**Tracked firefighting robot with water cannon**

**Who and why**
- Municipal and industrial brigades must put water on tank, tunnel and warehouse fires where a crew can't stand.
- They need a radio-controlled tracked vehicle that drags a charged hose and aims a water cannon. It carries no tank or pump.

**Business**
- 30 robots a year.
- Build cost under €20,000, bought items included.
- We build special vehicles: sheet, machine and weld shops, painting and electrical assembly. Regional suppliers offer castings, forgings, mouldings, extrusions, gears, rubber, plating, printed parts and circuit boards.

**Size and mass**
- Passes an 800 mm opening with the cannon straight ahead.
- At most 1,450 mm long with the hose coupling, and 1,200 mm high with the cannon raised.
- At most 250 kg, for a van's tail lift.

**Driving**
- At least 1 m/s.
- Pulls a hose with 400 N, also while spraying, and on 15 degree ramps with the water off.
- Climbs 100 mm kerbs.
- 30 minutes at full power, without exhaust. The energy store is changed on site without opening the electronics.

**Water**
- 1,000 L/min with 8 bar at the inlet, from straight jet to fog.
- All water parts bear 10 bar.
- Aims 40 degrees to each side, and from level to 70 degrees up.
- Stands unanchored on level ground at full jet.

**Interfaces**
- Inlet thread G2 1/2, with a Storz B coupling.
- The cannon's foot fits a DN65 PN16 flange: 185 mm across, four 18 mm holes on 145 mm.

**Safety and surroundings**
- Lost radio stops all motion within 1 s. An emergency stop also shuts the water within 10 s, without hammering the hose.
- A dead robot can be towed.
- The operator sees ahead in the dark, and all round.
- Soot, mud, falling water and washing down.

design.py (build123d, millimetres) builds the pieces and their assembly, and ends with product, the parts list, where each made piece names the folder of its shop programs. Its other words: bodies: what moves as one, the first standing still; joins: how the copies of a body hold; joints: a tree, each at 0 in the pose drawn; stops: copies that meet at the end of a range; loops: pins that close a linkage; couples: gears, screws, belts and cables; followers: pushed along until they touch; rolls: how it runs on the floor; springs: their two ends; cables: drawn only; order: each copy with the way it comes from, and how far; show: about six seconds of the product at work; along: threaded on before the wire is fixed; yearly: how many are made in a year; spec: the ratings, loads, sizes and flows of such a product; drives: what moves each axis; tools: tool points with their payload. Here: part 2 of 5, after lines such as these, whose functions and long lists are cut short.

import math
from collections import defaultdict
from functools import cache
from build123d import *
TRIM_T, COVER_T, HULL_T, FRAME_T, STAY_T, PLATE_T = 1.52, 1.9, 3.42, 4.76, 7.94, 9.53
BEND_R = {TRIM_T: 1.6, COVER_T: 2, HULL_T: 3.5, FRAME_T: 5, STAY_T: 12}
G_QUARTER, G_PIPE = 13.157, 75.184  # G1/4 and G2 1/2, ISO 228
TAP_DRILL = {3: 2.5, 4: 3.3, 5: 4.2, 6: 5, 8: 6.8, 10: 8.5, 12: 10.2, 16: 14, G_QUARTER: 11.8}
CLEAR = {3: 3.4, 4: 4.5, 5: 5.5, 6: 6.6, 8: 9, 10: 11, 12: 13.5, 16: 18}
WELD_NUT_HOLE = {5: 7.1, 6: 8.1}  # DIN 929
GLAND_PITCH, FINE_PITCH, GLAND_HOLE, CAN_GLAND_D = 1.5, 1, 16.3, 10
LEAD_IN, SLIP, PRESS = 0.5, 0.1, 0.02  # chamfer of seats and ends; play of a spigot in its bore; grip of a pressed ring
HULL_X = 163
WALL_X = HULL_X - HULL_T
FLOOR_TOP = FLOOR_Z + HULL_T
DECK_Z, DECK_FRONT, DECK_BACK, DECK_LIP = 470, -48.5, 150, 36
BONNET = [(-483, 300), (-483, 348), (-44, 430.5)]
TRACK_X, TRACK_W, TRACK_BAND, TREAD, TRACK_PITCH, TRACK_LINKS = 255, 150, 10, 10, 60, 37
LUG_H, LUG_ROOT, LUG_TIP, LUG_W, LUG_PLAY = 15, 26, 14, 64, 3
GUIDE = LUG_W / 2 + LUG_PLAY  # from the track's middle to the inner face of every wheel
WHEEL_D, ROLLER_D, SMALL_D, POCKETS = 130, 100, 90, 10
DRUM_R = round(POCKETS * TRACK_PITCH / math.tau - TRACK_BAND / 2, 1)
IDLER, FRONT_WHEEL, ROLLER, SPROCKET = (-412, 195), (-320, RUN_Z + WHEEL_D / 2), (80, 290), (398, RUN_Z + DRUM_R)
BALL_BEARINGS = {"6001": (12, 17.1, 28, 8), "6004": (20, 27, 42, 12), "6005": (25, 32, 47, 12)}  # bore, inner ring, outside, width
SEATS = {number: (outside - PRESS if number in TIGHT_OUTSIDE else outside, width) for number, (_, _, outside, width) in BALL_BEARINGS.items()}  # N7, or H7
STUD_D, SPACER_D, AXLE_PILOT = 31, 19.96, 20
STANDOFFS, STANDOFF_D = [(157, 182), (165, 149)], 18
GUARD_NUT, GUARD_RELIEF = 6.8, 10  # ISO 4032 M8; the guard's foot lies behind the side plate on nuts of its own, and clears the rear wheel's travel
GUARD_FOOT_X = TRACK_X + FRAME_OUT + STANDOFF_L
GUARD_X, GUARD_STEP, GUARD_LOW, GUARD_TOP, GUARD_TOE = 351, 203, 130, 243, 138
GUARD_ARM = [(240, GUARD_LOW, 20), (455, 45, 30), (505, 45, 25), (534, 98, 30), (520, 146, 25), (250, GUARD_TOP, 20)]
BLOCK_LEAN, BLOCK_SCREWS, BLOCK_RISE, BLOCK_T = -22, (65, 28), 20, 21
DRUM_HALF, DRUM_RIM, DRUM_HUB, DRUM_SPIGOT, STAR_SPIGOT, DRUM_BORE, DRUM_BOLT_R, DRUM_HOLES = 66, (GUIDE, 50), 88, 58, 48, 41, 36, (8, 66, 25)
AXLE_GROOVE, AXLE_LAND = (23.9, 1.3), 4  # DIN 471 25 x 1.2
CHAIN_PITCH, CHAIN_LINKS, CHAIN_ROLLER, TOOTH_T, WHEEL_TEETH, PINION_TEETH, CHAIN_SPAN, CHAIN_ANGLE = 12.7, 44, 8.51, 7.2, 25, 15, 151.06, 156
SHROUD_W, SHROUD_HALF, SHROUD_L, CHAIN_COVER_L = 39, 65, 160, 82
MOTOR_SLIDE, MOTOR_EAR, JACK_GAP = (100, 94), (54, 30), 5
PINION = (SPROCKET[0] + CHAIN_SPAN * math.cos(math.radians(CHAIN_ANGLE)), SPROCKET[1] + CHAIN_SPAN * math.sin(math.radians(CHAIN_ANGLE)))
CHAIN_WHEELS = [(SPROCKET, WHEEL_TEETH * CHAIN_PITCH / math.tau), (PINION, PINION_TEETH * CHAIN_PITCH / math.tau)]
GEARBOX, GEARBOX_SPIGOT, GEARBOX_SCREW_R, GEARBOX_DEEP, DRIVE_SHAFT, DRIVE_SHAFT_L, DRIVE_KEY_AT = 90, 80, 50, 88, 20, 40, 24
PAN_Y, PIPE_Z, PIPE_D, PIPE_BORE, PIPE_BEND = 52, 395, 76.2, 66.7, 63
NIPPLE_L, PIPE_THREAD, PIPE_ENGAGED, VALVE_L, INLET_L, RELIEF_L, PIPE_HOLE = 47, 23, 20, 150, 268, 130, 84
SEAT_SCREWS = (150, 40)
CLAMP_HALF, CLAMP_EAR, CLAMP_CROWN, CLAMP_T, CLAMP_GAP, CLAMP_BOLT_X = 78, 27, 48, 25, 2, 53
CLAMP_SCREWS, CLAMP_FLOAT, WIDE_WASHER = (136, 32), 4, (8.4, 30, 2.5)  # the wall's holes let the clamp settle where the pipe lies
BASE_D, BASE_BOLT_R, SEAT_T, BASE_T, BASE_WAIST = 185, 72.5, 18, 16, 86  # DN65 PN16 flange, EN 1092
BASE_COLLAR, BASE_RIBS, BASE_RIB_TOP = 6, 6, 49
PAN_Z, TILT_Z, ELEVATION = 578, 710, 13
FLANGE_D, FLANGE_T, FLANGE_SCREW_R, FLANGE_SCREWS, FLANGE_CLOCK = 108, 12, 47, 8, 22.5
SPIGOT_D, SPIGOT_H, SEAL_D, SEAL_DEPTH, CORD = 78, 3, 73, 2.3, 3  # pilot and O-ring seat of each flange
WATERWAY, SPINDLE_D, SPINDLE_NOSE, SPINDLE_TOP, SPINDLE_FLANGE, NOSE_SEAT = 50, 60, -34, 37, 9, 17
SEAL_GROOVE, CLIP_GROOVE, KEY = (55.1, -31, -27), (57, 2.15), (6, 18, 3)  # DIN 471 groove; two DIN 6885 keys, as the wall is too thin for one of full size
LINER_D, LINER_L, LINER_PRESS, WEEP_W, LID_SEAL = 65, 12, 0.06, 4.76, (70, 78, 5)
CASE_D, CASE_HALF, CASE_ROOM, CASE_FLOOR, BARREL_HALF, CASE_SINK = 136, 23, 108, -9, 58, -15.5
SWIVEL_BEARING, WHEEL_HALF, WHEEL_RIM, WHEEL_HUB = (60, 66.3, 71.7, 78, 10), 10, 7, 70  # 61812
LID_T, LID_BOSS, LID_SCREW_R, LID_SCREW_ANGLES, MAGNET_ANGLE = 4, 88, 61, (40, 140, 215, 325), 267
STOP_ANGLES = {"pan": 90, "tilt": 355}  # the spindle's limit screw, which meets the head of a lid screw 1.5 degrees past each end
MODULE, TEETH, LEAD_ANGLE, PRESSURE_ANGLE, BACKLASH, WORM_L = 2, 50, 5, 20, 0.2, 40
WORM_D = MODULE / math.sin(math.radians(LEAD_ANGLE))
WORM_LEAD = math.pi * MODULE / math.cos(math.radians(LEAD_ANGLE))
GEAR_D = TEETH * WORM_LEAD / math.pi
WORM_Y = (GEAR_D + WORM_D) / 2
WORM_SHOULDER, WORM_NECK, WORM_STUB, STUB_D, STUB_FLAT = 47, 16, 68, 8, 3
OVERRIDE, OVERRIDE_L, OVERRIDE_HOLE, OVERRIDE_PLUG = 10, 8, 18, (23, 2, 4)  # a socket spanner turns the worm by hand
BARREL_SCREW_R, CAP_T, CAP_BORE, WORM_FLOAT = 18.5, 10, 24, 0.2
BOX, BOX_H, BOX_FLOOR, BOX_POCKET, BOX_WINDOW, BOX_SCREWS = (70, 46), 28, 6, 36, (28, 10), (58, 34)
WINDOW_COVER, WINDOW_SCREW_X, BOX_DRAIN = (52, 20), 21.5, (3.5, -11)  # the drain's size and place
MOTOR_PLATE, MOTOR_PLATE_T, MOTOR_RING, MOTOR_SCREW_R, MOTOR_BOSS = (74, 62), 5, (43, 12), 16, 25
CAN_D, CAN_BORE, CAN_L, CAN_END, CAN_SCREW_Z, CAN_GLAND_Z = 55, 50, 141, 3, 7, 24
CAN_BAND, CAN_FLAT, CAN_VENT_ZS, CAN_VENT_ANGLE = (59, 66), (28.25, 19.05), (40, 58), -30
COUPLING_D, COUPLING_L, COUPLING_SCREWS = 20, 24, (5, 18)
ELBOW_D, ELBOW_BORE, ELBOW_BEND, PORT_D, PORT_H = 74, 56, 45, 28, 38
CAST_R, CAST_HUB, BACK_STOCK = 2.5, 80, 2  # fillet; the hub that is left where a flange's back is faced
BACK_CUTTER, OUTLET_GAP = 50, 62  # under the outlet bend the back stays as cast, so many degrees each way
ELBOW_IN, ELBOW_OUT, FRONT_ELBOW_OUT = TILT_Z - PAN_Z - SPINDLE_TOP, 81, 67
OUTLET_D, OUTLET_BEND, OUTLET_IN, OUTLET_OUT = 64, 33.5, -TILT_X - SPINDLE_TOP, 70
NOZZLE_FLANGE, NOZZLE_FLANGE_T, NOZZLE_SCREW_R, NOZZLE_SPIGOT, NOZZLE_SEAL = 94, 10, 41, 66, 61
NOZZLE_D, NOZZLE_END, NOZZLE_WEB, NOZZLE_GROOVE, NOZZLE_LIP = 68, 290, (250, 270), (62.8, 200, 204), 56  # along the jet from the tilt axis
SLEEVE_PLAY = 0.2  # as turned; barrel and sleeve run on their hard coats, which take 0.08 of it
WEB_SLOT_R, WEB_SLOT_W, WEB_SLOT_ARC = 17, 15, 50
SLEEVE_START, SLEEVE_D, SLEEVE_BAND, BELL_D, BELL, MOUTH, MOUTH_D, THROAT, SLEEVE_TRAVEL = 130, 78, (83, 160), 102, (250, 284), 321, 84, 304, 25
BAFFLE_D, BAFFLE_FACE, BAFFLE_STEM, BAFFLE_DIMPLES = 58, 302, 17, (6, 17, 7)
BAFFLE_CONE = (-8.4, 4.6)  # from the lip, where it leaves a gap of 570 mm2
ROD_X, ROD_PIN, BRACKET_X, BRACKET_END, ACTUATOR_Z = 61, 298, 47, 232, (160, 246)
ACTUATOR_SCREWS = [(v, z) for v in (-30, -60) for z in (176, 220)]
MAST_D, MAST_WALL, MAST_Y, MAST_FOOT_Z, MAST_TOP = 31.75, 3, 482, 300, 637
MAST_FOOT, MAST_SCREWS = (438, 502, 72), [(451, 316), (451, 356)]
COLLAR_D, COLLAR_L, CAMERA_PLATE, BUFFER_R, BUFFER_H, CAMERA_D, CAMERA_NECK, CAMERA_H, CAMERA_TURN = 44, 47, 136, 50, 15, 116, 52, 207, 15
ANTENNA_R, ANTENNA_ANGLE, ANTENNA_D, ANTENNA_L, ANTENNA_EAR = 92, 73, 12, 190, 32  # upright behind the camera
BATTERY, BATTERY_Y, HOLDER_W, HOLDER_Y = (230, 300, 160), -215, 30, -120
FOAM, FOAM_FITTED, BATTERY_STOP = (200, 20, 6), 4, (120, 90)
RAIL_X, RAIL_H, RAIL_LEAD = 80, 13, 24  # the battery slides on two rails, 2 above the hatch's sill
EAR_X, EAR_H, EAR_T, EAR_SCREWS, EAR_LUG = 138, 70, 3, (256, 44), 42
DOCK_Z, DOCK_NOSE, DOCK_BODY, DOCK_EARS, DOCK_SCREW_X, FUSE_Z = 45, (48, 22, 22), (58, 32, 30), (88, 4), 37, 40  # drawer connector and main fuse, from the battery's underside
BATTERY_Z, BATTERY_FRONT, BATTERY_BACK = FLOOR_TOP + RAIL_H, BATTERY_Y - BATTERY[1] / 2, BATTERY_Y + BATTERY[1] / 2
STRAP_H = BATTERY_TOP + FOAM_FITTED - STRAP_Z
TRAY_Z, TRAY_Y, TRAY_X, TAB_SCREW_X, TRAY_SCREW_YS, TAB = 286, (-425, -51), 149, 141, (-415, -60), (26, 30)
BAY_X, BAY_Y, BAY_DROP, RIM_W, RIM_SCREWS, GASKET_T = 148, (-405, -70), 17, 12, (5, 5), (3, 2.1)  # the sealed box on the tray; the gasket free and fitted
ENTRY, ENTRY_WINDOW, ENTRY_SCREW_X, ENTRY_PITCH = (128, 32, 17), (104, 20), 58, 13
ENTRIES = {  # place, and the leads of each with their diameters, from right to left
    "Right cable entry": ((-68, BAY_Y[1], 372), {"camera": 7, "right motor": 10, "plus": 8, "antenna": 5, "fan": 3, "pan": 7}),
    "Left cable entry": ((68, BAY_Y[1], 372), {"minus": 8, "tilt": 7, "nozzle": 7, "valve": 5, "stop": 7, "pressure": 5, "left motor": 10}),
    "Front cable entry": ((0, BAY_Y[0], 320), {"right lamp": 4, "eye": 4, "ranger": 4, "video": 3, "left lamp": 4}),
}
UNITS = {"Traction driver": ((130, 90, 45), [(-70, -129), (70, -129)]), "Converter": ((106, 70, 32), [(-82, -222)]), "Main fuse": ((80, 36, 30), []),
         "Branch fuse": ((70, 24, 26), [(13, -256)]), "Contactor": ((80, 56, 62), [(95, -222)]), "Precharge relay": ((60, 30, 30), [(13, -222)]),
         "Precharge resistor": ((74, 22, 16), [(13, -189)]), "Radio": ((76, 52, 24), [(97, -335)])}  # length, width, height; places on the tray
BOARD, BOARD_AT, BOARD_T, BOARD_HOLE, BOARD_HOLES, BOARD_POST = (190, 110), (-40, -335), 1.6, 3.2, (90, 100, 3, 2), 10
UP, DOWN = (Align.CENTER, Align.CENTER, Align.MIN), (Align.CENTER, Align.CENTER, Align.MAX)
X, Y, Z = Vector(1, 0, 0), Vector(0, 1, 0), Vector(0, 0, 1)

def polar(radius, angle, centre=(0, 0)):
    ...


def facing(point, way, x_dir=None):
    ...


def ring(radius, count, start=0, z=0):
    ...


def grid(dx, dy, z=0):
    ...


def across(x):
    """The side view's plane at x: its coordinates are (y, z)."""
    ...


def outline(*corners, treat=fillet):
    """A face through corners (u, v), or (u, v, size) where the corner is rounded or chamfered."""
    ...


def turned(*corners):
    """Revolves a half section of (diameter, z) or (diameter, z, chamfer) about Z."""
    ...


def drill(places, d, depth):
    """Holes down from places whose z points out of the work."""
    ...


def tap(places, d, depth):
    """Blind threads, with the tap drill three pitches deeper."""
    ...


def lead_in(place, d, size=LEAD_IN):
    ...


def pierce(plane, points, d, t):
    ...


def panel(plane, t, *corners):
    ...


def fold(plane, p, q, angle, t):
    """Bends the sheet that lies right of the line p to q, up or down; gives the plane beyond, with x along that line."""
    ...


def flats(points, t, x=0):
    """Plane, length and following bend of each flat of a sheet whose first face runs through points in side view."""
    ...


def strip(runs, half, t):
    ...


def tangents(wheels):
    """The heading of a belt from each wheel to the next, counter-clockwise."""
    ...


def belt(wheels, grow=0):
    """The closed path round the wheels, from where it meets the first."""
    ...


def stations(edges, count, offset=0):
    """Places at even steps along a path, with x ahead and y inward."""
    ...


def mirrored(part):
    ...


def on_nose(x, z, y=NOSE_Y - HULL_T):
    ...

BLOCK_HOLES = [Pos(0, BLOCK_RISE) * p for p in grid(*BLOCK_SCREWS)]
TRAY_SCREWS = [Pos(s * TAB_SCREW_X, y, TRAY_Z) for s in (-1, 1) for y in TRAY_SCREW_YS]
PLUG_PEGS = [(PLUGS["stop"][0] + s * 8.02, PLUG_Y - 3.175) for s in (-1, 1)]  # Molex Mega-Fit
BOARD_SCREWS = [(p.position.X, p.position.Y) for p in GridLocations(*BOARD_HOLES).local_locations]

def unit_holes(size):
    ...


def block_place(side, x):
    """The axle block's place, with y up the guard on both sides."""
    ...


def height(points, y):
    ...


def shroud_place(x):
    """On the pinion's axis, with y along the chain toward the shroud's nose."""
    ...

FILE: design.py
@cache
def make_left_guard():
    foot, face, bend = across(GUARD_FOOT_X), across(GUARD_X - HULL_T), HULL_T + BEND_R[HULL_T]
    rise, width, start = GUARD_X - GUARD_FOOT_X - 2 * bend, GUARD_TOP - GUARD_LOW, GUARD_STEP + bend + BEND_R[HULL_T]
    with BuildPart() as guard:
        panel(foot, HULL_T, (GUARD_TOE, GUARD_LOW + GUARD_RELIEF, 8), (178, GUARD_LOW + GUARD_RELIEF, 10), (190, GUARD_LOW, 5), (GUARD_STEP, GUARD_LOW), (GUARD_STEP, GUARD_TOP), (170, GUARD_TOP, 10), (GUARD_TOE, 205, 10))
        step = fold(foot, (GUARD_STEP, GUARD_TOP), (GUARD_STEP, GUARD_LOW), 90, HULL_T)
        panel(step, HULL_T, (0, 0), (width, 0), (width, rise), (0, rise))
        fold(step, (0, rise), (width, rise), -90, HULL_T)
        panel(face, HULL_T, (start, GUARD_TOP), (start, GUARD_LOW), *GUARD_ARM)
        pierce(foot, STANDOFFS, CLEAR[8], HULL_T)
        drill([block_place(1, GUARD_X) * p for p in BLOCK_HOLES], CLEAR[6], HULL_T)
    return guard.part


@cache
def make_right_guard():
    return mirrored(make_left_guard())


BLOCK_SIZE, BLOCK_MIDDLE = (BLOCK_SCREWS[0] + 18, 64), 12
DEAD_AXLE = (TRACK_X - DRUM_HALF - HULL_X, TRACK_X + DRUM_HALF - HULL_X, GUARD_X - HULL_T - HULL_X - 2)  # shoulder, circlip, end


@cache
def make_axle_block():
    with BuildPart() as block:  # carries the dead axle's outer end
        with BuildSketch():
            with Locations((0, BLOCK_MIDDLE)):
                RectangleRounded(*BLOCK_SIZE, 8)
        extrude(amount=-BLOCK_T)
        drill([Pos()], 20, BLOCK_T)
        lead_in(facing((0, 0, -BLOCK_T), -Z), 20)
        tap(BLOCK_HOLES, 6, 14)
    return block.part


@cache
def make_dead_axle():
    (shoulder, clip, end), (floor, width) = DEAD_AXLE, AXLE_GROOVE
    seat, step = BALL_BEARINGS["6005"][0] - 0.01, clip + AXLE_LAND
    with BuildPart() as axle:
        turned((0, -SPIGOT_H), (AXLE_PILOT - SLIP, -SPIGOT_H, LEAD_IN), (AXLE_PILOT - SLIP, 0), (STUD_D, 0, LEAD_IN), (STUD_D, shoulder, LEAD_IN), (seat, shoulder),
               (seat, clip), (floor, clip), (floor, clip + width), (seat, clip + width), (seat, step, LEAD_IN), (19.92, step), (19.92, end, 1), (0, end))
        tap([facing((0, 0, -SPIGOT_H), -Z)], 12, 24)
    return axle.part


@cache
def make_sprocket_drum():
    seat, width = SEATS["6005"]
    spigot, shoulder = DRUM_SPIGOT - SLIP, DRUM_HALF - TOOTH_T
    with BuildPart() as drum:
        turned((DRUM_BORE, GUIDE - 4), (STAR_SPIGOT - SLIP, GUIDE - 4, LEAD_IN), (STAR_SPIGOT - SLIP, GUIDE), (2 * DRUM_R, DRUM_RIM[0], 2), (2 * DRUM_R, DRUM_RIM[1], 2),
               (DRUM_HUB, DRUM_RIM[1]), (DRUM_HUB, shoulder, LEAD_IN), (spigot, shoulder), (spigot, DRUM_HALF, LEAD_IN), (seat, DRUM_HALF, LEAD_IN), (seat, DRUM_HALF - width), (DRUM_BORE, DRUM_HALF - width))
        drill(ring(DRUM_BOLT_R, 4, 45, shoulder), CLEAR[8], shoulder)
        drill(ring(DRUM_HOLES[1], DRUM_HOLES[0], z=DRUM_RIM[1]), DRUM_HOLES[2], DRUM_RIM[1])
    return drum.part


@cache
def make_sprocket_star():
    floor, rim = DRUM_R - LUG_H - 6, DRUM_R - 0.2
    pocket = outline((floor, -LUG_TIP / 2, 7), (DRUM_R + 2, -LUG_ROOT / 2 - 4), (DRUM_R + 2, LUG_ROOT / 2 + 4), (floor, LUG_TIP / 2, 7))
    with BuildPart() as star:  # its rounded teeth bear on the lugs' whole width, with 1.9 MPa if one lug takes the peak torque
        with BuildSketch() as teeth:
            Circle(rim)
            with PolarLocations(0, POCKETS, -90):
                add(pocket, mode=Mode.SUBTRACT)
            fillet([v for v in teeth.vertices() if math.hypot(v.X, v.Y) > rim - 0.01 and abs(v.Y) > 1], 4)
        extrude(amount=GUIDE, both=True)
        drill([Pos(0, 0, GUIDE)], STAR_SPIGOT, 2 * GUIDE)
        for end in (Pos(0, 0, GUIDE), facing((0, 0, -GUIDE), -Z)):
            lead_in(end, STAR_SPIGOT)
        drill(ring(DRUM_BOLT_R, 4, 45, GUIDE), CLEAR[8], 2 * GUIDE)
    return star.part


CHAIN_PATH = belt(CHAIN_WHEELS)
CHAIN_PINS = [p.position for p in stations(CHAIN_PATH, CHAIN_LINKS, math.radians(-(tangents(CHAIN_WHEELS)[1] - 90) % 360) * CHAIN_WHEELS[0][1])]
PINION_GAP = min((math.degrees(math.atan2(p.Y - PINION[1], p.X - PINION[0])) for p in CHAIN_PINS), key=lambda angle: abs(angle - CHAIN_ANGLE))
PINION_TURN = PINION_GAP - 3 * 360 / PINION_TEETH  # its set screw stands under the hole in the shroud
SHROUD_FLATS = flats([(-SHROUD_L, -SHROUD_HALF), (SHROUD_HALF, -SHROUD_HALF), (SHROUD_HALF, SHROUD_HALF)], HULL_T)


@cache
def make_chain_shroud():
    key_way = SHROUD_HALF / math.tan(math.radians(CHAIN_ANGLE - PINION_TURN))
    with BuildPart() as shroud:  # keeps fingers and rubble out of the chain; the slot reaches the pinion's set screw
        strip(SHROUD_FLATS, SHROUD_W / 2, HULL_T)
        with BuildSketch(facing((0, key_way, -SHROUD_HALF), -Z, X)):
            SlotCenterToCenter(8, CLEAR[12])
        extrude(amount=-HULL_T, mode=Mode.SUBTRACT)
    return shroud.part


@cache
def make_chain_skid():
    half, nose = SHROUD_W / 2, SHROUD_HALF - HULL_T
    with BuildPart() as skid:  # closes the shroud from below
        panel(Plane.XY, HULL_T, (-half, -SHROUD_L), (half, -SHROUD_L), (half, nose), (-half, nose))
    return skid.part


SHROUD_INSIDE = SHROUD_HALF - HULL_T
COVER_TABS = [s * (SHROUD_INSIDE - TAB[1] / 2 - 4) for s in (-1, 1)]
CHAIN_COVER_SCREWS = [tuple((shroud_place(0) * Pos(0, SHROUD_INSIDE - WALL_X + TAB_SCREW_X, v)).position)[1:] for v in COVER_TABS]


@cache
def make_chain_cover():
    with BuildPart() as cover:  # closes the shroud's outer side as far as the drum, and comes off for cleaning
        with BuildSketch():
            with Locations(Location(polar((SHROUD_HALF - CHAIN_COVER_L) / 2, CHAIN_ANGLE, PINION), CHAIN_ANGLE)):
                RectangleRounded(SHROUD_HALF + CHAIN_COVER_L, 2 * SHROUD_HALF, 2)
            with Locations(SPROCKET):
                Circle(DRUM_R + 2, mode=Mode.SUBTRACT)
        extrude(amount=COVER_T)
        pierce(Plane.XY, CHAIN_COVER_SCREWS, CLEAR[6], COVER_T)
    return cover.part


@cache
def make_motor_slide():
    (length, width), (ear, deep) = MOTOR_SLIDE, MOTOR_EAR
    with BuildPart() as slide:  # centres the gear motor and covers the hull's slots; a screw pushes its ear to set the chain
        strip(flats([(-length / 2, 0), (ear, 0), (ear, -deep)], HULL_T), width / 2, HULL_T)
        pierce(Plane.XY, [(0, 0)], GEARBOX_SPIGOT + 0.3, HULL_T)
        drill(ring(GEARBOX_SCREW_R, 4, 45, HULL_T), CLEAR[8], HULL_T)
    return slide.part


# ---- Feed pipe
def spigot(z, d=SPIGOT_D, seal=SEAL_D):
    """The corners of a flange's pilot ring, and the O-ring's seat inside it."""
    return [(d - SLIP, z), (d - SLIP, z + SPIGOT_H, LEAD_IN), (seal, z + SPIGOT_H), (seal, z + SPIGOT_H - SEAL_DEPTH)]


@cache
def make_seat_flange():
    neck = PIPE_Z + PIPE_BEND - DECK_Z
    with BuildPart() as flange:
        turned((PIPE_BORE, neck), (PIPE_D, neck, 1), (PIPE_D, 0), (BASE_D, 0, 1), (BASE_D, SEAT_T, 1), *spigot(SEAT_T), (62, SEAT_T + SPIGOT_H - SEAL_DEPTH), (62, 8), (PIPE_BORE, -2))
        drill(ring(BASE_BOLT_R, 4, 45, SEAT_T), 16, SEAT_T)
        drill(grid(*SEAT_SCREWS, SEAT_T), 8, SEAT_T)
    return flange.part


@cache
def make_pipe_nipple():
    with BuildPart() as nipple:  # G2 1/2
        turned((PIPE_BORE, 0), (PIPE_D, 0, 1), (PIPE_D, NIPPLE_L - PIPE_THREAD - 8), (G_PIPE, NIPPLE_L - PIPE_THREAD - 7), (G_PIPE, NIPPLE_L, 1.5), (PIPE_BORE, NIPPLE_L))
    return nipple.part


@cache
def make_inlet_pipe():
    with BuildPart() as pipe:  # G2 1/2 at both ends
        turned((PIPE_BORE, 0), (G_PIPE, 0, 1.5), (G_PIPE, PIPE_THREAD + 7), (PIPE_D, PIPE_THREAD + 8), (PIPE_D, INLET_L - PIPE_THREAD - 8), (G_PIPE, INLET_L - PIPE_THREAD - 7), (G_PIPE, INLET_L, 1.5), (PIPE_BORE, INLET_L))
    return pipe.part


CLAMP_BOLTS = [facing((s * CLAMP_BOLT_X, CLAMP_EAR, CLAMP_T / 2), Y) for s in (-1, 1)]


@cache
def make_pipe_clamp():
    half = [(CLAMP_HALF, CLAMP_GAP / 2), (CLAMP_HALF, CLAMP_EAR, 3), (43, CLAMP_EAR, 7), (21, CLAMP_CROWN, 20)]
    with BuildPart() as clamp:  # two grip the inlet pipe, and lead the hose's pull into the rear wall
        with BuildSketch():
            add(outline(*half, *[(-u, *rest) for u, *rest in half[::-1]]))
            Circle(PIPE_D / 2, mode=Mode.SUBTRACT)
        extrude(amount=CLAMP_T)
        for place, d in zip(CLAMP_BOLTS, (CLEAR[8], 8)):  # each half's screw draws on a thread in the other
            drill([place], d, CLAMP_EAR)
        tap([facing(p.position, -Z) for p in grid(*CLAMP_SCREWS) if p.position.Y > 0], 8, 17)
    return clamp.part


# ---- Monitor. A swivel's pieces stand about the worm wheel's middle, with z along the flow and y toward the worm
BASE_H = PAN_Z - CASE_HALF - DECK_Z - SEAT_T
NOSE_BORE = SPINDLE_D + 0.3  # clears the nose with all the play of pilots and bearings
CASE_SCREWS = ring(FLANGE_SCREW_R, 4, FLANGE_CLOCK, CASE_SINK)


def flange_screws(z=0):
    return ring(FLANGE_SCREW_R, FLANGE_SCREWS, FLANGE_CLOCK, z)


def lid_screws(z):
    return [Pos(*polar(LID_SCREW_R, angle), z) for angle in LID_SCREW_ANGLES]


def along_worm(end, at=0):
    """A place on the worm's axis, with z toward one end of the barrel and y away from the wheel."""
    return facing((end * at, WORM_Y, 0), end * X, -end * Z)


def liner_seat(face):
    """The seat of a seal liner, and the slot by which a leak runs out before it reaches the bearings."""
    drill([face * Pos(0, 0, SPIGOT_H)], LINER_D, NOSE_SEAT)
    lead_in(face * Pos(0, 0, SPIGOT_H - SEAL_DEPTH), LINER_D)
    with Locations(face * Pos(0, 0, SPIGOT_H)):
        Box(WEEP_W, BASE_D, NOSE_SEAT - LINER_L, align=DOWN, mode=Mode.SUBTRACT)


@cache
def make_seal_liner():
    with BuildPart() as liner:  # the spindle's O-ring runs in it; pressed in with retaining compound
        turned((NOSE_BORE, 0), (LINER_D + LINER_PRESS, 0, LEAD_IN), (LINER_D + LINER_PRESS, LINER_L), (NOSE_BORE, LINER_L, 1))
    return liner.part


@cache
def make_base_rib():
    low, high = BASE_T + BASE_COLLAR, BASE_H - FLANGE_T
    with BuildPart() as rib:  # welded on
        panel(Plane.XY, FRAME_T, (BASE_WAIST / 2, low), (FLANGE_D / 2, low), (BASE_RIB_TOP, high), (BASE_WAIST / 2, high))
    return rib.part


@cache
def make_monitor_base():
    top = BASE_H + SPIGOT_H
    with BuildPart() as base:
        turned((SPIGOT_D, 0, LEAD_IN), (BASE_D, 0, 1), (BASE_D, BASE_T, 2), (FLANGE_D, BASE_T), (FLANGE_D, BASE_T + BASE_COLLAR), (BASE_WAIST, BASE_T + BASE_COLLAR), (BASE_WAIST, BASE_H - FLANGE_T), (FLANGE_D, BASE_H - FLANGE_T),
               (FLANGE_D, BASE_H, LEAD_IN), *spigot(BASE_H), (WATERWAY, top - SEAL_DEPTH), (WATERWAY, 30), (62, 8), (62, SPIGOT_H), (SPIGOT_D, SPIGOT_H))
        liner_seat(Pos(0, 0, BASE_H))
        drill(ring(BASE_BOLT_R, 4, 45, BASE_T), CLEAR[16], BASE_T)
        drill(ring(FLANGE_SCREW_R, 4, FLANGE_CLOCK, BASE_H), 6, FLANGE_T)
    return base.part


@cache
def case_outline():
    with BuildSketch() as sketch:
        Circle(CASE_D / 2)
        Rectangle(2 * BARREL_HALF, WORM_Y + CASE_HALF, align=(Align.CENTER, Align.MIN))
        fillet([v for v in sketch.vertices() if 0 < v.Y < WORM_Y], 10)
    return sketch.sketch


@cache
def make_gear_case():
    ends = [along_worm(end, BARREL_HALF) for end in (-1, 1)]
    with BuildPart() as case:
        extrude(case_outline(), amount=CASE_HALF, both=True)
        with Locations((0, WORM_Y, 0)):
            Box(2 * CASE_D, 2 * CASE_HALF, 2 * CASE_HALF, align=(Align.CENTER, Align.MIN, Align.CENTER), mode=Mode.SUBTRACT)
            Cylinder(CASE_HALF, 2 * BARREL_HALF, rotation=(0, 90, 0))
        drill([Pos(0, 0, CASE_HALF)], CASE_ROOM, CASE_HALF - CASE_FLOOR)
        drill([Pos(0, 0, CASE_HALF)], SPIGOT_D, 2 * CASE_HALF)
        drill(ends[:1], SEATS["6001"][0], 2 * BARREL_HALF)
        chamfer([e for e in case.edges().filter_by(GeomType.CIRCLE) if abs(e.radius - SPIGOT_D / 2) < 0.01 and e.arc_center.Z > -CASE_HALF + 1 or abs(2 * e.radius - SEATS["6001"][0]) < 0.01 and abs(e.arc_center.X) > BARREL_HALF - 1], LEAD_IN)
        drill([Pos(0, 0, CASE_FLOOR - CASE_SINK) * p for p in CASE_SCREWS], 11, CASE_FLOOR - CASE_SINK)
        drill(CASE_SCREWS, CLEAR[6], CASE_HALF)
        tap(lid_screws(CASE_HALF), 6, 14)
        tap([end * p for end in ends for p in ring(BARREL_SCREW_R, 4, 45)], 4, 12)
        drill([facing((0, WORM_Y + CASE_HALF, 0), Y)], 6, CASE_HALF - 10)  # grease nipple
    return case.part


@cache
def make_case_lid():
    seat, width = SWIVEL_BEARING[3:]
    top, shoulder = CASE_HALF + LID_T, WHEEL_HALF + width
    with BuildPart() as lid:
        turned((seat, WHEEL_HALF, LEAD_IN), (LID_BOSS, WHEEL_HALF, LEAD_IN), (LID_BOSS, shoulder), (CASE_ROOM - SLIP, shoulder, LEAD_IN), (CASE_ROOM - SLIP, CASE_HALF), (CASE_D, CASE_HALF), (CASE_D, top, 1),
               (LID_SEAL[1], top, LEAD_IN), (LID_SEAL[1], top - LID_SEAL[2]), (SEAL_D, top - LID_SEAL[2]), (SEAL_D, shoulder), (seat, shoulder))
        drill(lid_screws(top), CLEAR[6], LID_T)
    return lid.part


@cache
def make_spindle():
    shoulder, back = WHEEL_HALF + SWIVEL_BEARING[4], SPINDLE_TOP - SPINDLE_FLANGE
    nose, clip = SPINDLE_D - 0.05, -shoulder - CLIP_GROOVE[1]
    with BuildPart() as spindle:
        turned((WATERWAY, SPINDLE_NOSE, 1), (nose, SPINDLE_NOSE, 1), (nose, SEAL_GROOVE[1]), SEAL_GROOVE[:2], SEAL_GROOVE[::2], (nose, SEAL_GROOVE[2]), (nose, clip), (CLIP_GROOVE[0], clip), (CLIP_GROOVE[0], -shoulder),
               (SPINDLE_D + PRESS / 2, -shoulder), (SPINDLE_D + PRESS / 2, shoulder), (66, shoulder), (66, shoulder + 1), (LID_SEAL[0], shoulder + 1, 1), (LID_SEAL[0], back),
               (FLANGE_D, back, LEAD_IN), (FLANGE_D, SPINDLE_TOP, LEAD_IN), *spigot(SPINDLE_TOP), (WATERWAY, SPINDLE_TOP + SPIGOT_H - SEAL_DEPTH))
        drill(flange_screws(SPINDLE_TOP), 6, SPINDLE_FLANGE)
        with BuildSketch(*KEY_SEATS):
            SlotOverall(KEY[1], KEY[0])
        extrude(amount=KEY[0], mode=Mode.SUBTRACT)
        tap([on_spindle_rim(angle) for angle in STOP_ANGLES.values()], 5, 11.5)
        drill([MAGNET_SEAT], 6.1, 3.2)
        with Locations(MAGNET_SEAT * Pos(0, 0, -3.2)):
            Cone(0, 3.05, 1.8, align=DOWN, mode=Mode.SUBTRACT)
    return spindle.part


def on_spindle_rim(angle):
    return facing((*polar(FLANGE_D / 2, angle), SPINDLE_TOP - SPINDLE_FLANGE / 2), (*polar(1, angle), 0))


MAGNET_SEAT = on_spindle_rim(MAGNET_ANGLE)
KEY_SEATS = [facing((s * (SPINDLE_D / 2 - KEY[2]), 0, 0), s * X, Z) for s in (-1, 1)]  # 44 MPa on the bronze at the tilt drive's peak


def tooth_ring(turn, z):
    """The wheel's involute outline, with a tooth on +y when turn is 0."""
    alpha = math.atan(math.tan(math.radians(PRESSURE_ANGLE)) / math.cos(math.radians(LEAD_ANGLE)))
    involute = lambda a: math.tan(a) - a
    half = lambda r: math.degrees((WORM_LEAD / 2 - BACKLASH) / GEAR_D + involute(alpha) - involute(math.acos(GEAR_D / 2 * math.cos(alpha) / r)))
    radii, edges = [GEAR_D / 2 + MODULE * f for f in (-1.25, 0, 1)], []
    for k in range(TEETH):
        middle = 90 + turn + k * 360 / TEETH
        rise, fall = ([(*polar(r, middle + s * half(r)), z) for r in radii[::-s]] for s in (-1, 1))
        edges += [Edge.make_three_point_arc(*rise), Edge.make_line(rise[-1], fall[0]), Edge.make_three_point_arc(*fall),
                  Edge.make_line(fall[-1], (*polar(radii[0], middle + 360 / TEETH - half(radii[0])), z))]
    return Face(Wire(edges))


KEYWAY_TOP = SPINDLE_D / 2 - KEY[2] + KEY[0] + 0.3


@cache
def make_wheel_blank():
    half = [(SPINDLE_D + SLIP, WHEEL_HALF, LEAD_IN), (WHEEL_HUB, WHEEL_HALF), (WHEEL_HUB, WHEEL_RIM), (GEAR_D + 2 * MODULE, WHEEL_RIM)]
    with BuildPart() as blank:
        turned(*half, *[(d, -z, *c) for d, z, *c in half[::-1]])
    return blank.part


@cache
def make_worm_wheel():
    twist = math.degrees(2 * WHEEL_RIM * math.tan(math.radians(LEAD_ANGLE)) / GEAR_D)
    with BuildPart() as gear:  # the hobber can't sink a throat, so the teeth are straight and are run in with their worm until they have bedded 0.05 deep
        loft([tooth_ring(s * twist, s * WHEEL_RIM) for s in (-1, 1)], ruled=True)
        Cylinder(WHEEL_HUB / 2, 2 * WHEEL_HALF)
        drill([Pos(0, 0, WHEEL_HALF)], SPINDLE_D + SLIP, 2 * WHEEL_HALF)
        chamfer(gear.edges().filter_by(GeomType.CIRCLE).filter_by(lambda e: e.radius < WHEEL_HUB / 2 - 1 and e.is_closed), LEAD_IN)
        Box(2 * KEYWAY_TOP, KEY[0], 2 * WHEEL_HALF, mode=Mode.SUBTRACT)
    return gear.part


WORM_END = WORM_SHOULDER + BALL_BEARINGS["6001"][3] + OVERRIDE_L
WORM_TIP, WORM_ROOT = WORM_D + 2 * MODULE, WORM_D - 2.5 * MODULE
WORM_GAP = WORM_LEAD / 2 + BACKLASH - 2.5 * MODULE * math.tan(math.radians(PRESSURE_ANGLE))  # width of the groove's floor

@cache
def make_worm_blank():
    journal, _, _, width = BALL_BEARINGS["6001"]
    end = WORM_SHOULDER + width
    half = [(journal + PRESS / 2, end, LEAD_IN), (journal + PRESS / 2, WORM_SHOULDER), (WORM_NECK, WORM_SHOULDER), (WORM_NECK, WORM_L / 2), (WORM_TIP, WORM_L / 2, 2)]
    with BuildPart() as blank:
        turned((0, WORM_STUB), (STUB_D - 0.02, WORM_STUB, LEAD_IN), (STUB_D - 0.02, end), *half, *[(d, -z, *c) for d, z, *c in half[::-1]],
               (journal - 1 + PRESS / 2, -WORM_END), (0, -WORM_END))
    return blank.part


@cache
def make_worm():
    turns = math.ceil(WORM_L / 2 / WORM_LEAD) + 1
    mouth = WORM_GAP / 2 + (WORM_TIP / 2 + 0.5 - WORM_ROOT / 2) * math.tan(math.radians(PRESSURE_ANGLE))
    section = Plane.XZ * outline((WORM_ROOT / 2, -WORM_GAP / 2), (WORM_TIP / 2 + 0.5, -mouth), (WORM_TIP / 2 + 0.5, mouth), (WORM_ROOT / 2, WORM_GAP / 2))
    groove = sweep(section, Helix(WORM_LEAD, WORM_LEAD, WORM_D / 2), is_frenet=True)
    with BuildPart() as worm:  # single start, right hand
        add(make_worm_blank())
        for k in range(-turns, turns):
            add(Pos(0, 0, k * WORM_LEAD) * groove, mode=Mode.SUBTRACT, clean=False)
        with Locations((-STUB_FLAT, 0, WORM_STUB)):
            Box(2, STUB_D, 10, align=(Align.MAX, Align.CENTER, Align.MAX), mode=Mode.SUBTRACT)
        with BuildSketch(Plane.XY.offset(-WORM_END)):
            Circle(WORM_NECK / 2)
            RegularPolygon(OVERRIDE / 2, 6, major_radius=False, mode=Mode.SUBTRACT)
        extrude(amount=OVERRIDE_L, mode=Mode.SUBTRACT, clean=False)
    return worm.part


@cache
def make_worm_cap():
    pilot, reach = BALL_BEARINGS["6001"][2] - SLIP, SPIGOT_H - WORM_FLOAT
    with BuildPart() as cap:
        turned((OVERRIDE_HOLE, 1), (CAP_BORE, 1), (CAP_BORE, -reach), (pilot, -reach, LEAD_IN), (pilot, 0), (2 * CASE_HALF, 0), (2 * CASE_HALF, CAP_T, 1), (OVERRIDE_HOLE, CAP_T))
        drill(ring(BARREL_SCREW_R, 4, 45, CAP_T), CLEAR[4], CAP_T)
    return cap.part


BOX_WINDOW_Z = sum((COUPLING_SCREWS[1], BOX_H / 2 + BOX_FLOOR - 4)) / 2
WINDOW_PLACE, WINDOW_SCREWS = facing((0, BOX[1] / 2, BOX_WINDOW_Z), Y, X), [Pos(s * WINDOW_SCREW_X, 0) for s in (-1, 1)]


@cache
def make_drive_box():
    with BuildPart() as box:  # its two end faces are set in sealing compound
        with BuildSketch():
            RectangleRounded(*BOX, 4)
        extrude(amount=BOX_H)
        Cylinder((BALL_BEARINGS["6001"][2] - SLIP) / 2, SPIGOT_H, align=DOWN)
        with BuildSketch(Plane.XY.offset(BOX_FLOOR)):
            RectangleRounded(BOX_POCKET, BOX_POCKET, 4.9)
        extrude(amount=BOX_H, mode=Mode.SUBTRACT)
        with BuildSketch(WINDOW_PLACE):  # reaches the coupling's set screw
            RectangleRounded(*BOX_WINDOW, 3.3)
        extrude(amount=(BOX_POCKET - BOX[1]) / 2 - 1, mode=Mode.SUBTRACT)
        drill([Pos(0, 0, BOX_FLOOR)], CAP_BORE, BOX_FLOOR + SPIGOT_H)
        drill(ring(BARREL_SCREW_R, 4, 45, BOX_FLOOR), CLEAR[4], BOX_FLOOR)
        tap(grid(*BOX_SCREWS, BOX_H), 4, 10)
        tap([WINDOW_PLACE * p for p in WINDOW_SCREWS], 3, 8)
        drill([facing((BOX_DRAIN[1], -BOX[1] / 2, BOX_FLOOR + 2), -Y)], BOX_DRAIN[0], (BOX[1] - BOX_POCKET) / 2)  # lies under the worm's bore on both drives
    return box.part


def window_plate(t, is_open):
    with BuildPart() as plate:
        with BuildSketch():
            RectangleRounded(*WINDOW_COVER, 3)
            if is_open:
                RectangleRounded(*BOX_WINDOW, 3.3, mode=Mode.SUBTRACT)
        extrude(amount=t)
        drill([p * Pos(0, 0, t) for p in WINDOW_SCREWS], CLEAR[3], t)
    return plate.part


@cache
def make_window_gasket():
    return window_plate(GASKET_T[0], True)


@cache
def make_window_cover():
    return window_plate(COVER_T, False)


CAN_SCREWS = [facing((s * CAN_BAND[0] / 2, 0, CAN_SCREW_Z), s * X) for s in (-1, 1)]
CAN_VENTS = [facing((*polar(CAN_BAND[0] / 2, CAN_VENT_ANGLE), z), (*polar(1, CAN_VENT_ANGLE), 0)) for z in CAN_VENT_ZS]
CAN_GLAND = facing((0, -CAN_FLAT[0], CAN_GLAND_Z), -Y, X)


@cache
def make_motor_plate():
    with BuildPart() as plate:
        with BuildSketch():
            RectangleRounded(*MOTOR_PLATE, 6)
        extrude(amount=-MOTOR_PLATE_T)
        Cylinder((CAN_BORE - SLIP) / 2, MOTOR_RING[1], align=UP)
        drill([Pos(0, 0, MOTOR_RING[1])], MOTOR_RING[0], MOTOR_RING[1])
        drill([Pos()], MOTOR_BOSS + SLIP, MOTOR_PLATE_T)
        drill(ring(MOTOR_SCREW_R, 4, 45) + grid(*BOX_SCREWS), CLEAR[4], MOTOR_PLATE_T)
        drill(CAN_SCREWS, 3, 10)
    return plate.part


@cache
def make_motor_can():
    with BuildPart() as can:
        turned((CAN_BORE, 0, LEAD_IN), (CAN_BAND[0], 0), CAN_BAND, (CAN_D, CAN_BAND[1] + 2), (CAN_D, CAN_L, 1.5), (0, CAN_L), (0, CAN_L - CAN_END),
               (CAN_BORE - 0.5, CAN_L - CAN_END), (CAN_BORE - 0.5, MOTOR_RING[1] + 2), (CAN_BORE, MOTOR_RING[1] + 1))
        drill(CAN_SCREWS, CLEAR[3], 10)
        drill(CAN_VENTS, 3, 10)  # their screws come out to dry the can
        with Locations(CAN_GLAND):  # the gland seals on this flat
            Box(CAN_D, CAN_FLAT[1], 2, align=UP, mode=Mode.SUBTRACT)
        drill([CAN_GLAND], CAN_GLAND_D, 10)
    return can.part


@cache
def make_coupling():
    with BuildPart() as sleeve:
        turned((STUB_D, 0, 0.3), (COUPLING_D, 0, LEAD_IN), (COUPLING_D, COUPLING_L, LEAD_IN), (STUB_D, COUPLING_L, 0.3))
        drill([facing((COUPLING_D / 2, 0, z), X) for z in COUPLING_SCREWS], 4, COUPLING_D / 2)
    return sleeve.part


def waterway(d, inlet, outlet, bend):
    """A quarter bend in the XY plane: in along +x, out along +y."""
    with BuildPart() as pipe:
        with BuildLine() as path:
            FilletPolyline((-inlet, 0), (0, 0), (0, outlet), radius=bend)
        with BuildSketch(Plane.YZ.offset(-inlet)) as section:
            Circle(d / 2)
        sweep(section.sketch, path.line)
    return pipe.part


def elbow_ends(inlet, outlet):
    """The two flange faces, each with z along the flow."""
    return facing((-inlet, 0, 0), X, Y), facing((0, outlet, 0), Y, X)


def flange_roots(edges, d, inlet, outlet):
    """The edges where the pipe meets the backs of its flanges."""
    backs = [f.position for f in elbow_ends(inlet, outlet)]
    return [e for e in edges if any(all(abs((e @ t - back).length - d / 2) < 0.01 for t in (0, 0.3, 0.6)) for back in backs)]


def port_root(edges, port):
    """The edges where the port's boss meets the pipe."""
    return [e for e in edges if all(abs((e @ t).cross(port).length - PORT_D / 2) < 0.05 and 0 < (e @ t).dot(port) < PORT_H - 1 for t in (0, 0.3, 0.6, 1))]


def elbow(d, bore, bend, inlet, outlet, outlet_d, pilot, seal, port=None, hub=0):
    """A cast elbow: a socket on its inlet flange, a pilot ring on its outlet flange, and a G1/4 port."""
    first, last = elbow_ends(inlet, outlet)
    add(waterway(d, inlet, outlet, bend))
    with Locations(first):
        Cylinder(FLANGE_D / 2, FLANGE_T, align=UP)
        Cylinder(CAST_HUB / 2, FLANGE_T + hub, align=UP)
    with Locations(last):
        Cylinder(outlet_d / 2, FLANGE_T, align=DOWN)
        Cylinder((pilot - SLIP) / 2, SPIGOT_H, align=UP)
    fillet(flange_roots(edges(), d, inlet - FLANGE_T - hub, outlet - FLANGE_T), CAST_R)
    if port:
        with Locations(facing(port * PORT_H, port)):
            Cylinder(PORT_D / 2, PORT_H, align=DOWN)
        fillet(port_root(edges(), port), CAST_R)
        drill([facing(port * PORT_H, port)], G_QUARTER, 14)
        drill([facing(port * PORT_H, port)], TAP_DRILL[G_QUARTER], PORT_H)
    add(waterway(bore, inlet + 1, outlet + SPIGOT_H + 1, bend), mode=Mode.SUBTRACT)
    drill([first * Pos(0, 0, SPIGOT_H)], SPIGOT_D, SPIGOT_H)
    lead_in(first * Rot(180, 0, 0), SPIGOT_D)
    drill([last * Pos(0, 0, SPIGOT_H)], seal, SEAL_DEPTH)
    return first, last


@cache
def make_elbow():
    with BuildPart() as casting:
        first, last = elbow(ELBOW_D, ELBOW_BORE, ELBOW_BEND, ELBOW_IN, ELBOW_OUT, FLANGE_D, SPIGOT_D, SEAL_D, X, BACK_STOCK)
        drill([first * p for p in flange_screws(FLANGE_T)], CLEAR[6], FLANGE_T)
        drill([last * p for p in flange_screws()], 6, FLANGE_T)
    return casting.part


@cache
def make_front_elbow():
    with BuildPart() as casting:
        first, last = elbow(ELBOW_D, ELBOW_BORE, ELBOW_BEND, ELBOW_IN, FRONT_ELBOW_OUT, FLANGE_D, SPIGOT_D, SEAL_D, -Y, BACK_STOCK)
        liner_seat(last)
        drill([first * p for p in flange_screws(FLANGE_T)], CLEAR[6], FLANGE_T)
        drill([last * p for p in flange_screws()], 6, FLANGE_T)
    return casting.part


OUTLET_SCREWS = flange_screws(FLANGE_T - BACK_STOCK)[1:-1]  # none under the bend


@cache
def make_outlet_elbow():
    with BuildPart() as casting:
        first, last = elbow(OUTLET_D, WATERWAY, OUTLET_BEND, OUTLET_IN, OUTLET_OUT, NOZZLE_FLANGE, NOZZLE_SPIGOT, NOZZLE_SEAL)
        with BuildSketch(Plane(first).offset(FLANGE_T - BACK_STOCK)):
            SlotArc(Edge.make_circle((CAST_HUB + BACK_CUTTER) / 2, start_angle=OUTLET_GAP, end_angle=360 - OUTLET_GAP), BACK_CUTTER)
        extrude(amount=BACK_STOCK, dir=X, mode=Mode.SUBTRACT)
        drill([first * p for p in OUTLET_SCREWS], CLEAR[6], FLANGE_T)
        drill([last * p for p in ring(NOZZLE_SCREW_R, 4, 45)], 6, FLANGE_T)
    return casting.part


@cache
def make_nozzle_body():
    start, back = OUTLET_OUT, OUTLET_OUT + NOZZLE_FLANGE_T
    barrel, (floor, low, high) = NOZZLE_D - SLEEVE_PLAY, NOZZLE_GROOVE
    with BuildPart() as body:
        turned((NOZZLE_SPIGOT, start, LEAD_IN), (NOZZLE_FLANGE, start, LEAD_IN), (NOZZLE_FLANGE, back, LEAD_IN), (barrel, back), (barrel, low), (floor, low), (floor, high), (barrel, high), (barrel, NOZZLE_END, 1),
               (NOZZLE_LIP, NOZZLE_END), (WATERWAY, NOZZLE_END - 6), (WATERWAY, NOZZLE_WEB[1]), (8, NOZZLE_WEB[1]), (8, NOZZLE_WEB[0]), (WATERWAY, NOZZLE_WEB[0]), (WATERWAY, start + SPIGOT_H), (NOZZLE_SPIGOT, start + SPIGOT_H))
        extrude(Plane.XY.offset(NOZZLE_WEB[0]) * web_slots(), amount=NOZZLE_WEB[1] - NOZZLE_WEB[0], dir=Z, mode=Mode.SUBTRACT)
        drill(ring(NOZZLE_SCREW_R, 4, 45, back), CLEAR[6], NOZZLE_FLANGE_T)
    return body.part


@cache
def web_slots():
    with BuildSketch() as slots:  # the water passes the baffle's web through these
        for k in range(3):
            SlotArc(Edge.make_circle(WEB_SLOT_R, start_angle=120 * k, end_angle=120 * k + WEB_SLOT_ARC), WEB_SLOT_W)
    return slots.sketch


ROD_SEAT = facing((BELL_D / 2, 0, ROD_PIN), X)
SLEEVE_NIPPLE = facing((-SLEEVE_BAND[0] / 2, 0, (SLEEVE_START + SLEEVE_BAND[1]) / 2), -X)


@cache
def make_pattern_sleeve():
    with BuildPart() as sleeve:
        turned((NOZZLE_D, SLEEVE_START, 1.5), (SLEEVE_BAND[0], SLEEVE_START, 1.5), SLEEVE_BAND, (SLEEVE_D, SLEEVE_BAND[1] + 8), (SLEEVE_D, BELL[0]), (BELL_D, BELL[1]), (BELL_D, MOUTH, 3),
               (MOUTH_D, MOUTH), (MOUTH_D - 4, THROAT + 4), (NOZZLE_D + 0.6, THROAT), (NOZZLE_D + 0.6, BELL[0]), (NOZZLE_D, BELL[0] - 1))
        tap([ROD_SEAT], 6, 11.5)
        drill([SLEEVE_NIPPLE], 6, 10)
    return sleeve.part


@cache
def make_baffle():
    with BuildPart() as baffle:
        turned((CLEAR[8], NOZZLE_WEB[1]), (BAFFLE_STEM, NOZZLE_WEB[1], LEAD_IN), (BAFFLE_STEM, NOZZLE_END + BAFFLE_CONE[0]), (BAFFLE_D, NOZZLE_END + BAFFLE_CONE[1]), (BAFFLE_D, BAFFLE_FACE, 1), (CLEAR[8], BAFFLE_FACE))
        drill(ring(BAFFLE_DIMPLES[1], BAFFLE_DIMPLES[0], z=BAFFLE_FACE), BAFFLE_DIMPLES[2], 4)
    return baffle.part


BRACKET_SCREWS = [polar(NOZZLE_SCREW_R, a) for a in (-45, 45)]


@cache
def make_actuator_bracket():
    foot, edge = Plane.XY.offset(OUTLET_OUT + NOZZLE_FLANGE_T), BRACKET_X - BEND_R[HULL_T]
    low, high, leg = -38, 38, BRACKET_END - foot.origin.Z - HULL_T - BEND_R[HULL_T]
    with BuildPart() as bracket:
        panel(foot, HULL_T, (19, low, 4), (edge, low), (edge, high), (19, high, 4))
        pierce(foot, [(0, 0)], NOZZLE_D + 1, HULL_T)
        pierce(foot, BRACKET_SCREWS, CLEAR[6], HULL_T)
        panel(fold(foot, (edge, high), (edge, low), 90, HULL_T), HULL_T, (0, 0), (high - low, 0), (high - low, 20), (high + 70, 70, 10), (high + 70, leg, 6), (high + 18, leg, 6), (high + 18, 70, 10), (0, 20))
        drill([facing((BRACKET_X + HULL_T, v, z), X) for v, z in ACTUATOR_SCREWS], CLEAR[4], HULL_T)
    return bracket.part


# ---- Mast
@cache
def make_mast():
    with BuildPart() as tube:
        turned((MAST_D - 2 * MAST_WALL, 0), (MAST_D, 0), (MAST_D, MAST_TOP - MAST_FOOT_Z), (MAST_D - 2 * MAST_WALL, MAST_TOP - MAST_FOOT_Z))
    return tube.part


@cache
def make_mast_foot():
    front, back, tall = MAST_FOOT
    with BuildPart() as foot:
        panel(Plane.XY, PLATE_T, (front, MAST_FOOT_Z, 6), (back, MAST_FOOT_Z, 6), (back, MAST_FOOT_Z + tall, 6), (front, MAST_FOOT_Z + tall, 6))
        pierce(Plane.XY, MAST_SCREWS, CLEAR[8], PLATE_T)
    return foot.part


@cache
def make_mast_collar():
    with BuildPart() as collar:
        turned((MAST_D + 0.25, -COLLAR_L), (COLLAR_D - 6, -COLLAR_L, 1), (COLLAR_D - 6, -COLLAR_L / 2), (COLLAR_D, -COLLAR_L / 2, 1), (COLLAR_D, 0), (MAST_D + 0.25, 0))
    return collar.part


CAMERA_LEAD, LEAD_HOLE, ANTENNA_AT = polar(BUFFER_R, 180), 18, polar(ANTENNA_R, ANTENNA_ANGLE)


@cache
def make_camera_plate():
    with BuildPart() as plate:
        with BuildSketch():
            Circle(CAMERA_PLATE / 2)
            SlotCenterPoint(polar(ANTENNA_R / 2, ANTENNA_ANGLE), ANTENNA_AT, ANTENNA_EAR)
        extrude(amount=FRAME_T)
        pierce(Plane.XY, [ANTENNA_AT], ANTENNA_D + 0.3, FRAME_T)
        drill(ring(BUFFER_R, 4, 45, FRAME_T), CLEAR[6], FRAME_T)
        pierce(Plane.XY, [CAMERA_LEAD], LEAD_HOLE, FRAME_T)
    return plate.part


# ---- Battery mount, electrics box and board
@cache
def make_battery_rail():
    toe = BATTERY_FRONT - RAIL_LEAD
    with BuildPart() as rail:  # stands on edge, with a ramp toward the hatch
        panel(Plane.XY, STAY_T, (toe, FLOOR_TOP), (BATTERY_BACK - 10, FLOOR_TOP), (BATTERY_BACK - 10, BATTERY_Z, 3), (BATTERY_FRONT, BATTERY_Z, 30), (toe, BATTERY_Z - 5, 3))
    return rail.part


@cache
def make_battery_lug():
    with BuildPart() as lug:  # one of the battery's ears is screwed to it
        panel(Plane.XY, PLATE_T, (0, -EAR_H / 2), (EAR_LUG, -EAR_H / 2, 5), (EAR_LUG, EAR_H / 2, 5), (0, EAR_H / 2))
        pierce(Plane.XY, [(WALL_X - EAR_SCREWS[0] / 2, s * EAR_SCREWS[1] / 2) for s in (-1, 1)], 6, PLATE_T)
    return lug.part


DOCK_SCREWS = [Pos(s * DOCK_SCREW_X, 0) for s in (-1, 1)]


@cache
def make_battery_stop():
    half, tall, dock = BATTERY_STOP[0] / 2, BATTERY_STOP[1], Pos(0, RAIL_H + DOCK_Z)
    with BuildPart() as stop:  # carries the socket that the battery slides into
        with BuildSketch():
            add(outline((-half, 0), (half, 0), (half, tall, 5), (-half, tall, 5)))
            with Locations(dock):
                RectangleRounded(DOCK_NOSE[0] + 4, DOCK_NOSE[1] + 4, 3, mode=Mode.SUBTRACT)
        extrude(amount=FRAME_T)
        drill([dock * p * Pos(0, 0, FRAME_T) for p in DOCK_SCREWS], 5, FRAME_T)
    return stop.part


@cache
def make_battery_strap():
    leg = BATTERY[0] / 2 + 1
    with BuildPart() as strap:
        strip(flats([(-TRAY_X, 0), (-leg, 0), (-leg, STRAP_H), (leg, STRAP_H), (leg, 0), (TRAY_X, 0)], COVER_T), HOLDER_W / 2, COVER_T)
        pierce(Plane.XY, [(0, s * TAB_SCREW_X) for s in (-1, 1)], CLEAR[6], COVER_T)
    return strap.part


@cache
def make_tab():
    reach, half = TAB[0], TAB[1] / 2
    with BuildPart() as tab:  # four each for the tray and the chain covers, two each for the battery's strap and the chains' setting screws
        panel(Plane.XY, PLATE_T, (0, -half), (reach, -half, 5), (reach, half, 5), (0, half))
        pierce(Plane.XY, [(WALL_X - TAB_SCREW_X, 0)], 6, PLATE_T)
    return tab.part


@cache
def make_tray():
    front, back = TRAY_Y
    with BuildPart() as tray:  # the floor of the electrics box, and its heat sink in the cooling air
        panel(Plane.XY.offset(TRAY_Z - FRAME_T), FRAME_T, (-TRAY_X, front, 3), (TRAY_X, front, 3), (TRAY_X, back, 3), (-TRAY_X, back, 3))
        drill(TRAY_SCREWS, CLEAR[6], FRAME_T)
        drill([Pos(*at, TRAY_Z) * p for size, places in UNITS.values() for at in places for p in unit_holes(size)], 4, FRAME_T)
        drill([Pos(*BOARD_AT, TRAY_Z) * Pos(*p) for p in BOARD_SCREWS], 3, FRAME_T)
    return tray.part


def bay_top(y):
    return height(BONNET, y) - BAY_DROP


def entry_place(name):
    """On the outer face of the box, with x to the robot's left."""
    point = ENTRIES[name][0]
    return facing(point, Y if point[1] == BAY_Y[1] else -Y, X)


def entry_ways(name):
    leads = ENTRIES[name][1]
    return {lead: (k - (len(leads) - 1) / 2) * ENTRY_PITCH for k, lead in enumerate(leads)}


def entry_screws(place):
    return [place * Pos(s * ENTRY_SCREW_X, 0) for s in (-1, 1)]


def entry_windows(*names):
    places = [entry_place(name) for name in names]
    with BuildSketch(*places) as windows:
        RectangleRounded(*ENTRY_WINDOW, 3)
    extrude(windows.sketch, amount=-COVER_T, mode=Mode.SUBTRACT)
    drill([p for place in places for p in entry_screws(place)], CLEAR[4], COVER_T)


BAY_BEND = COVER_T + BEND_R[COVER_T]
BAY_FRONT, BAY_BACK = (Plane(on_nose(0, TRAY_Z, y)) for y in (BAY_Y[0] + COVER_T, BAY_Y[1]))
RIM_PLANE, RIM_L, _ = flats([(y, bay_top(y)) for y in BAY_Y], FRAME_T)[0]
RIM_HOLES = [(p.position.X, p.position.Y) for p in GridLocations((2 * BAY_X - RIM_W) / (RIM_SCREWS[0] - 1), (RIM_L - RIM_W) / (RIM_SCREWS[1] - 1), *RIM_SCREWS).local_locations
             if abs(p.position.X) > BAY_X - RIM_W or abs(p.position.Y) > RIM_L / 2 - RIM_W]
RIM_PLACE = RIM_PLANE.location * Pos(0, RIM_L / 2)


@cache
def make_box_wall():
    half, start, end = BAY_X - BAY_BEND, BAY_Y[0] + BAY_BEND, BAY_Y[1] - COVER_T
    low, first, last = (bay_top(y) - TRAY_Z for y in (BAY_Y[0], start, end))
    with BuildPart() as wall:  # front and left side of the electrics box, welded tight to tray, back and rim
        panel(BAY_FRONT, COVER_T, (-BAY_X, 0), (half, 0), (half, low), (-BAY_X, low))
        panel(fold(BAY_FRONT, (half, low), (half, 0), -90, COVER_T), COVER_T, (low - first, 0), (low, 0), (low, end - start), (low - last, end - start))
        entry_windows("Front cable entry")
    return wall.part


@cache
def make_box_back():
    half, start, end = BAY_X - BAY_BEND, BAY_Y[1] - BAY_BEND, BAY_Y[0] + COVER_T
    tall, low = (bay_top(y) - TRAY_Z for y in (start, end))
    with BuildPart() as back:  # back and right side of the electrics box
        panel(BAY_BACK, COVER_T, (-half, 0), (BAY_X, 0), (BAY_X, tall), (-half, tall))
        panel(fold(BAY_BACK, (-half, 0), (-half, tall), 90, COVER_T), COVER_T, (0, 0), (tall, 0), (low, start - end), (0, start - end))
        entry_windows("Right cable entry", "Left cable entry")
    return back.part


def box_top(t, hole, is_open=True):
    with BuildPart() as plate:
        with BuildSketch():
            RectangleRounded(2 * BAY_X, RIM_L, 2)
            if is_open:
                RectangleRounded(2 * BAY_X - 2 * RIM_W, RIM_L - 2 * RIM_W, 3, mode=Mode.SUBTRACT)
        extrude(amount=t)
        pierce(Plane.XY, RIM_HOLES, hole, t)
    return plate.part


@cache
def make_box_rim():
    return box_top(FRAME_T, 4)


@cache
def make_box_gasket():
    return box_top(GASKET_T[0], CLEAR[4])


@cache
def make_box_lid():
    return box_top(COVER_T, CLEAR[4], is_open=False)


@cache
def make_controller_board():
    with BuildPart() as board:
        with BuildSketch():
            Rectangle(*BOARD)
        extrude(amount=BOARD_T)
        pierce(Plane.XY, BOARD_SCREWS, BOARD_HOLE, BOARD_T)
        pierce(Plane.XY, PLUG_PEGS, 3, BOARD_T)
    return board.part


# ---- Standard parts
CAP_HEADS = {3: (5.5, 2.5), 4: (7, 3), 5: (8.5, 4), 6: (10, 5), 8: (13, 6), 10: (16, 8), 12: (18, 10)}  # head, socket
BUTTON_HEADS = {3: (5.7, 2), 4: (7.6, 2.5), 5: (9.5, 3), 6: (10.5, 4), 8: (14, 5)}
WEDGE_WASHER = (8.7, 13.5, 2.5)  # DIN 25201
LOCK_NUTS, WELD_NUTS = {4: 5, 5: 6.2, 6: 7, 8: 9.2}, {5: (10, 4), 6: (11, 5)}  # height; across flats and height
HEXAGONS = {4: (7, 2.8, 3.2), 5: (8, 3.5, 4.7), 6: (10, 4, 5.2), 8: (13, 5.3, 6.8), 10: (16, 6.4, 8.4), 12: (18, 7.5, 10.8), 16: (24, 10, 14.8)}  # across flats, bolt head, nut


def hexagon(across_flats, z, tall, mode=Mode.ADD):
    with BuildSketch(Plane.XY.offset(z)) as sketch:
        RegularPolygon(across_flats / 2, 6, major_radius=False)
    extrude(sketch.sketch, amount=tall, mode=mode)


def shank(d, length):
    turned((0, 0), (0, -length), (d, -length, 0.6), (d, 0))


@cache
def make_cap_screw(d, length):
    head, socket = CAP_HEADS[d]
    with BuildPart() as screw:
        shank(d, length)
        turned((0, 0), (head, 0), (head, d, d / 10), (0, d))
        hexagon(socket, d, -0.55 * d, Mode.SUBTRACT)
    return screw.part


@cache
def make_button_screw(d, length):
    head, socket = BUTTON_HEADS[d]
    with BuildPart() as screw:
        with BuildSketch(Plane.XZ):
            with BuildLine():
                Polyline((head / 2, 0.08 * d), (head / 2, 0), (0, 0), (0, 0.55 * d), (0.37 * d, 0.55 * d))
                RadiusArc((0.37 * d, 0.55 * d), (head / 2, 0.08 * d), 0.65 * head)
            make_face()
        revolve(axis=Axis.Z)
        shank(d, length)
        hexagon(socket, 0.55 * d, -0.35 * d, Mode.SUBTRACT)
    return screw.part


@cache
def make_hex_bolt(d, length):
    with BuildPart() as bolt:
        shank(d, length)
        hexagon(HEXAGONS[d][0], 0, HEXAGONS[d][1])
    return bolt.part


@cache
def make_set_screw(d, length):
    with BuildPart() as screw:
        shank(d, length)
        hexagon(d / 2, 0, -d / 2, Mode.SUBTRACT)
    return screw.part


@cache
def make_nut(d):
    with BuildPart() as nut:
        hexagon(HEXAGONS[d][0], 0, HEXAGONS[d][2])
        Cylinder(d / 2, 3 * d, mode=Mode.SUBTRACT)
    return nut.part


@cache
def make_lock_nut(d):
    with BuildPart() as nut:
        hexagon(HEXAGONS[d][0], 0, HEXAGONS[d][2])
        Cylinder(0.47 * HEXAGONS[d][0], LOCK_NUTS[d], align=UP)
        Cylinder(d / 2, 3 * d, mode=Mode.SUBTRACT)
    return nut.part


@cache
def make_weld_nut(d):
    with BuildPart() as nut:
        hexagon(WELD_NUTS[d][0], 0, WELD_NUTS[d][1])
        Cylinder(WELD_NUT_HOLE[d] / 2 - 0.1, 0.7, align=DOWN)
        Cylinder(d / 2, 3 * d, mode=Mode.SUBTRACT)
    return nut.part


@cache
def make_foam_tape(size):
    with BuildPart() as tape:
        Box(*size, align=DOWN)
    return tape.part


@cache
def make_plain_ring(bore, outside, width):
    with BuildPart() as part:
        turned((bore, 0), (outside, 0), (outside, width), (bore, width))
    return part.part


@cache
def make_inner_ring(number):
    bore, split, _, width = BALL_BEARINGS[number]
    return make_plain_ring(bore, split - 0.04, width)
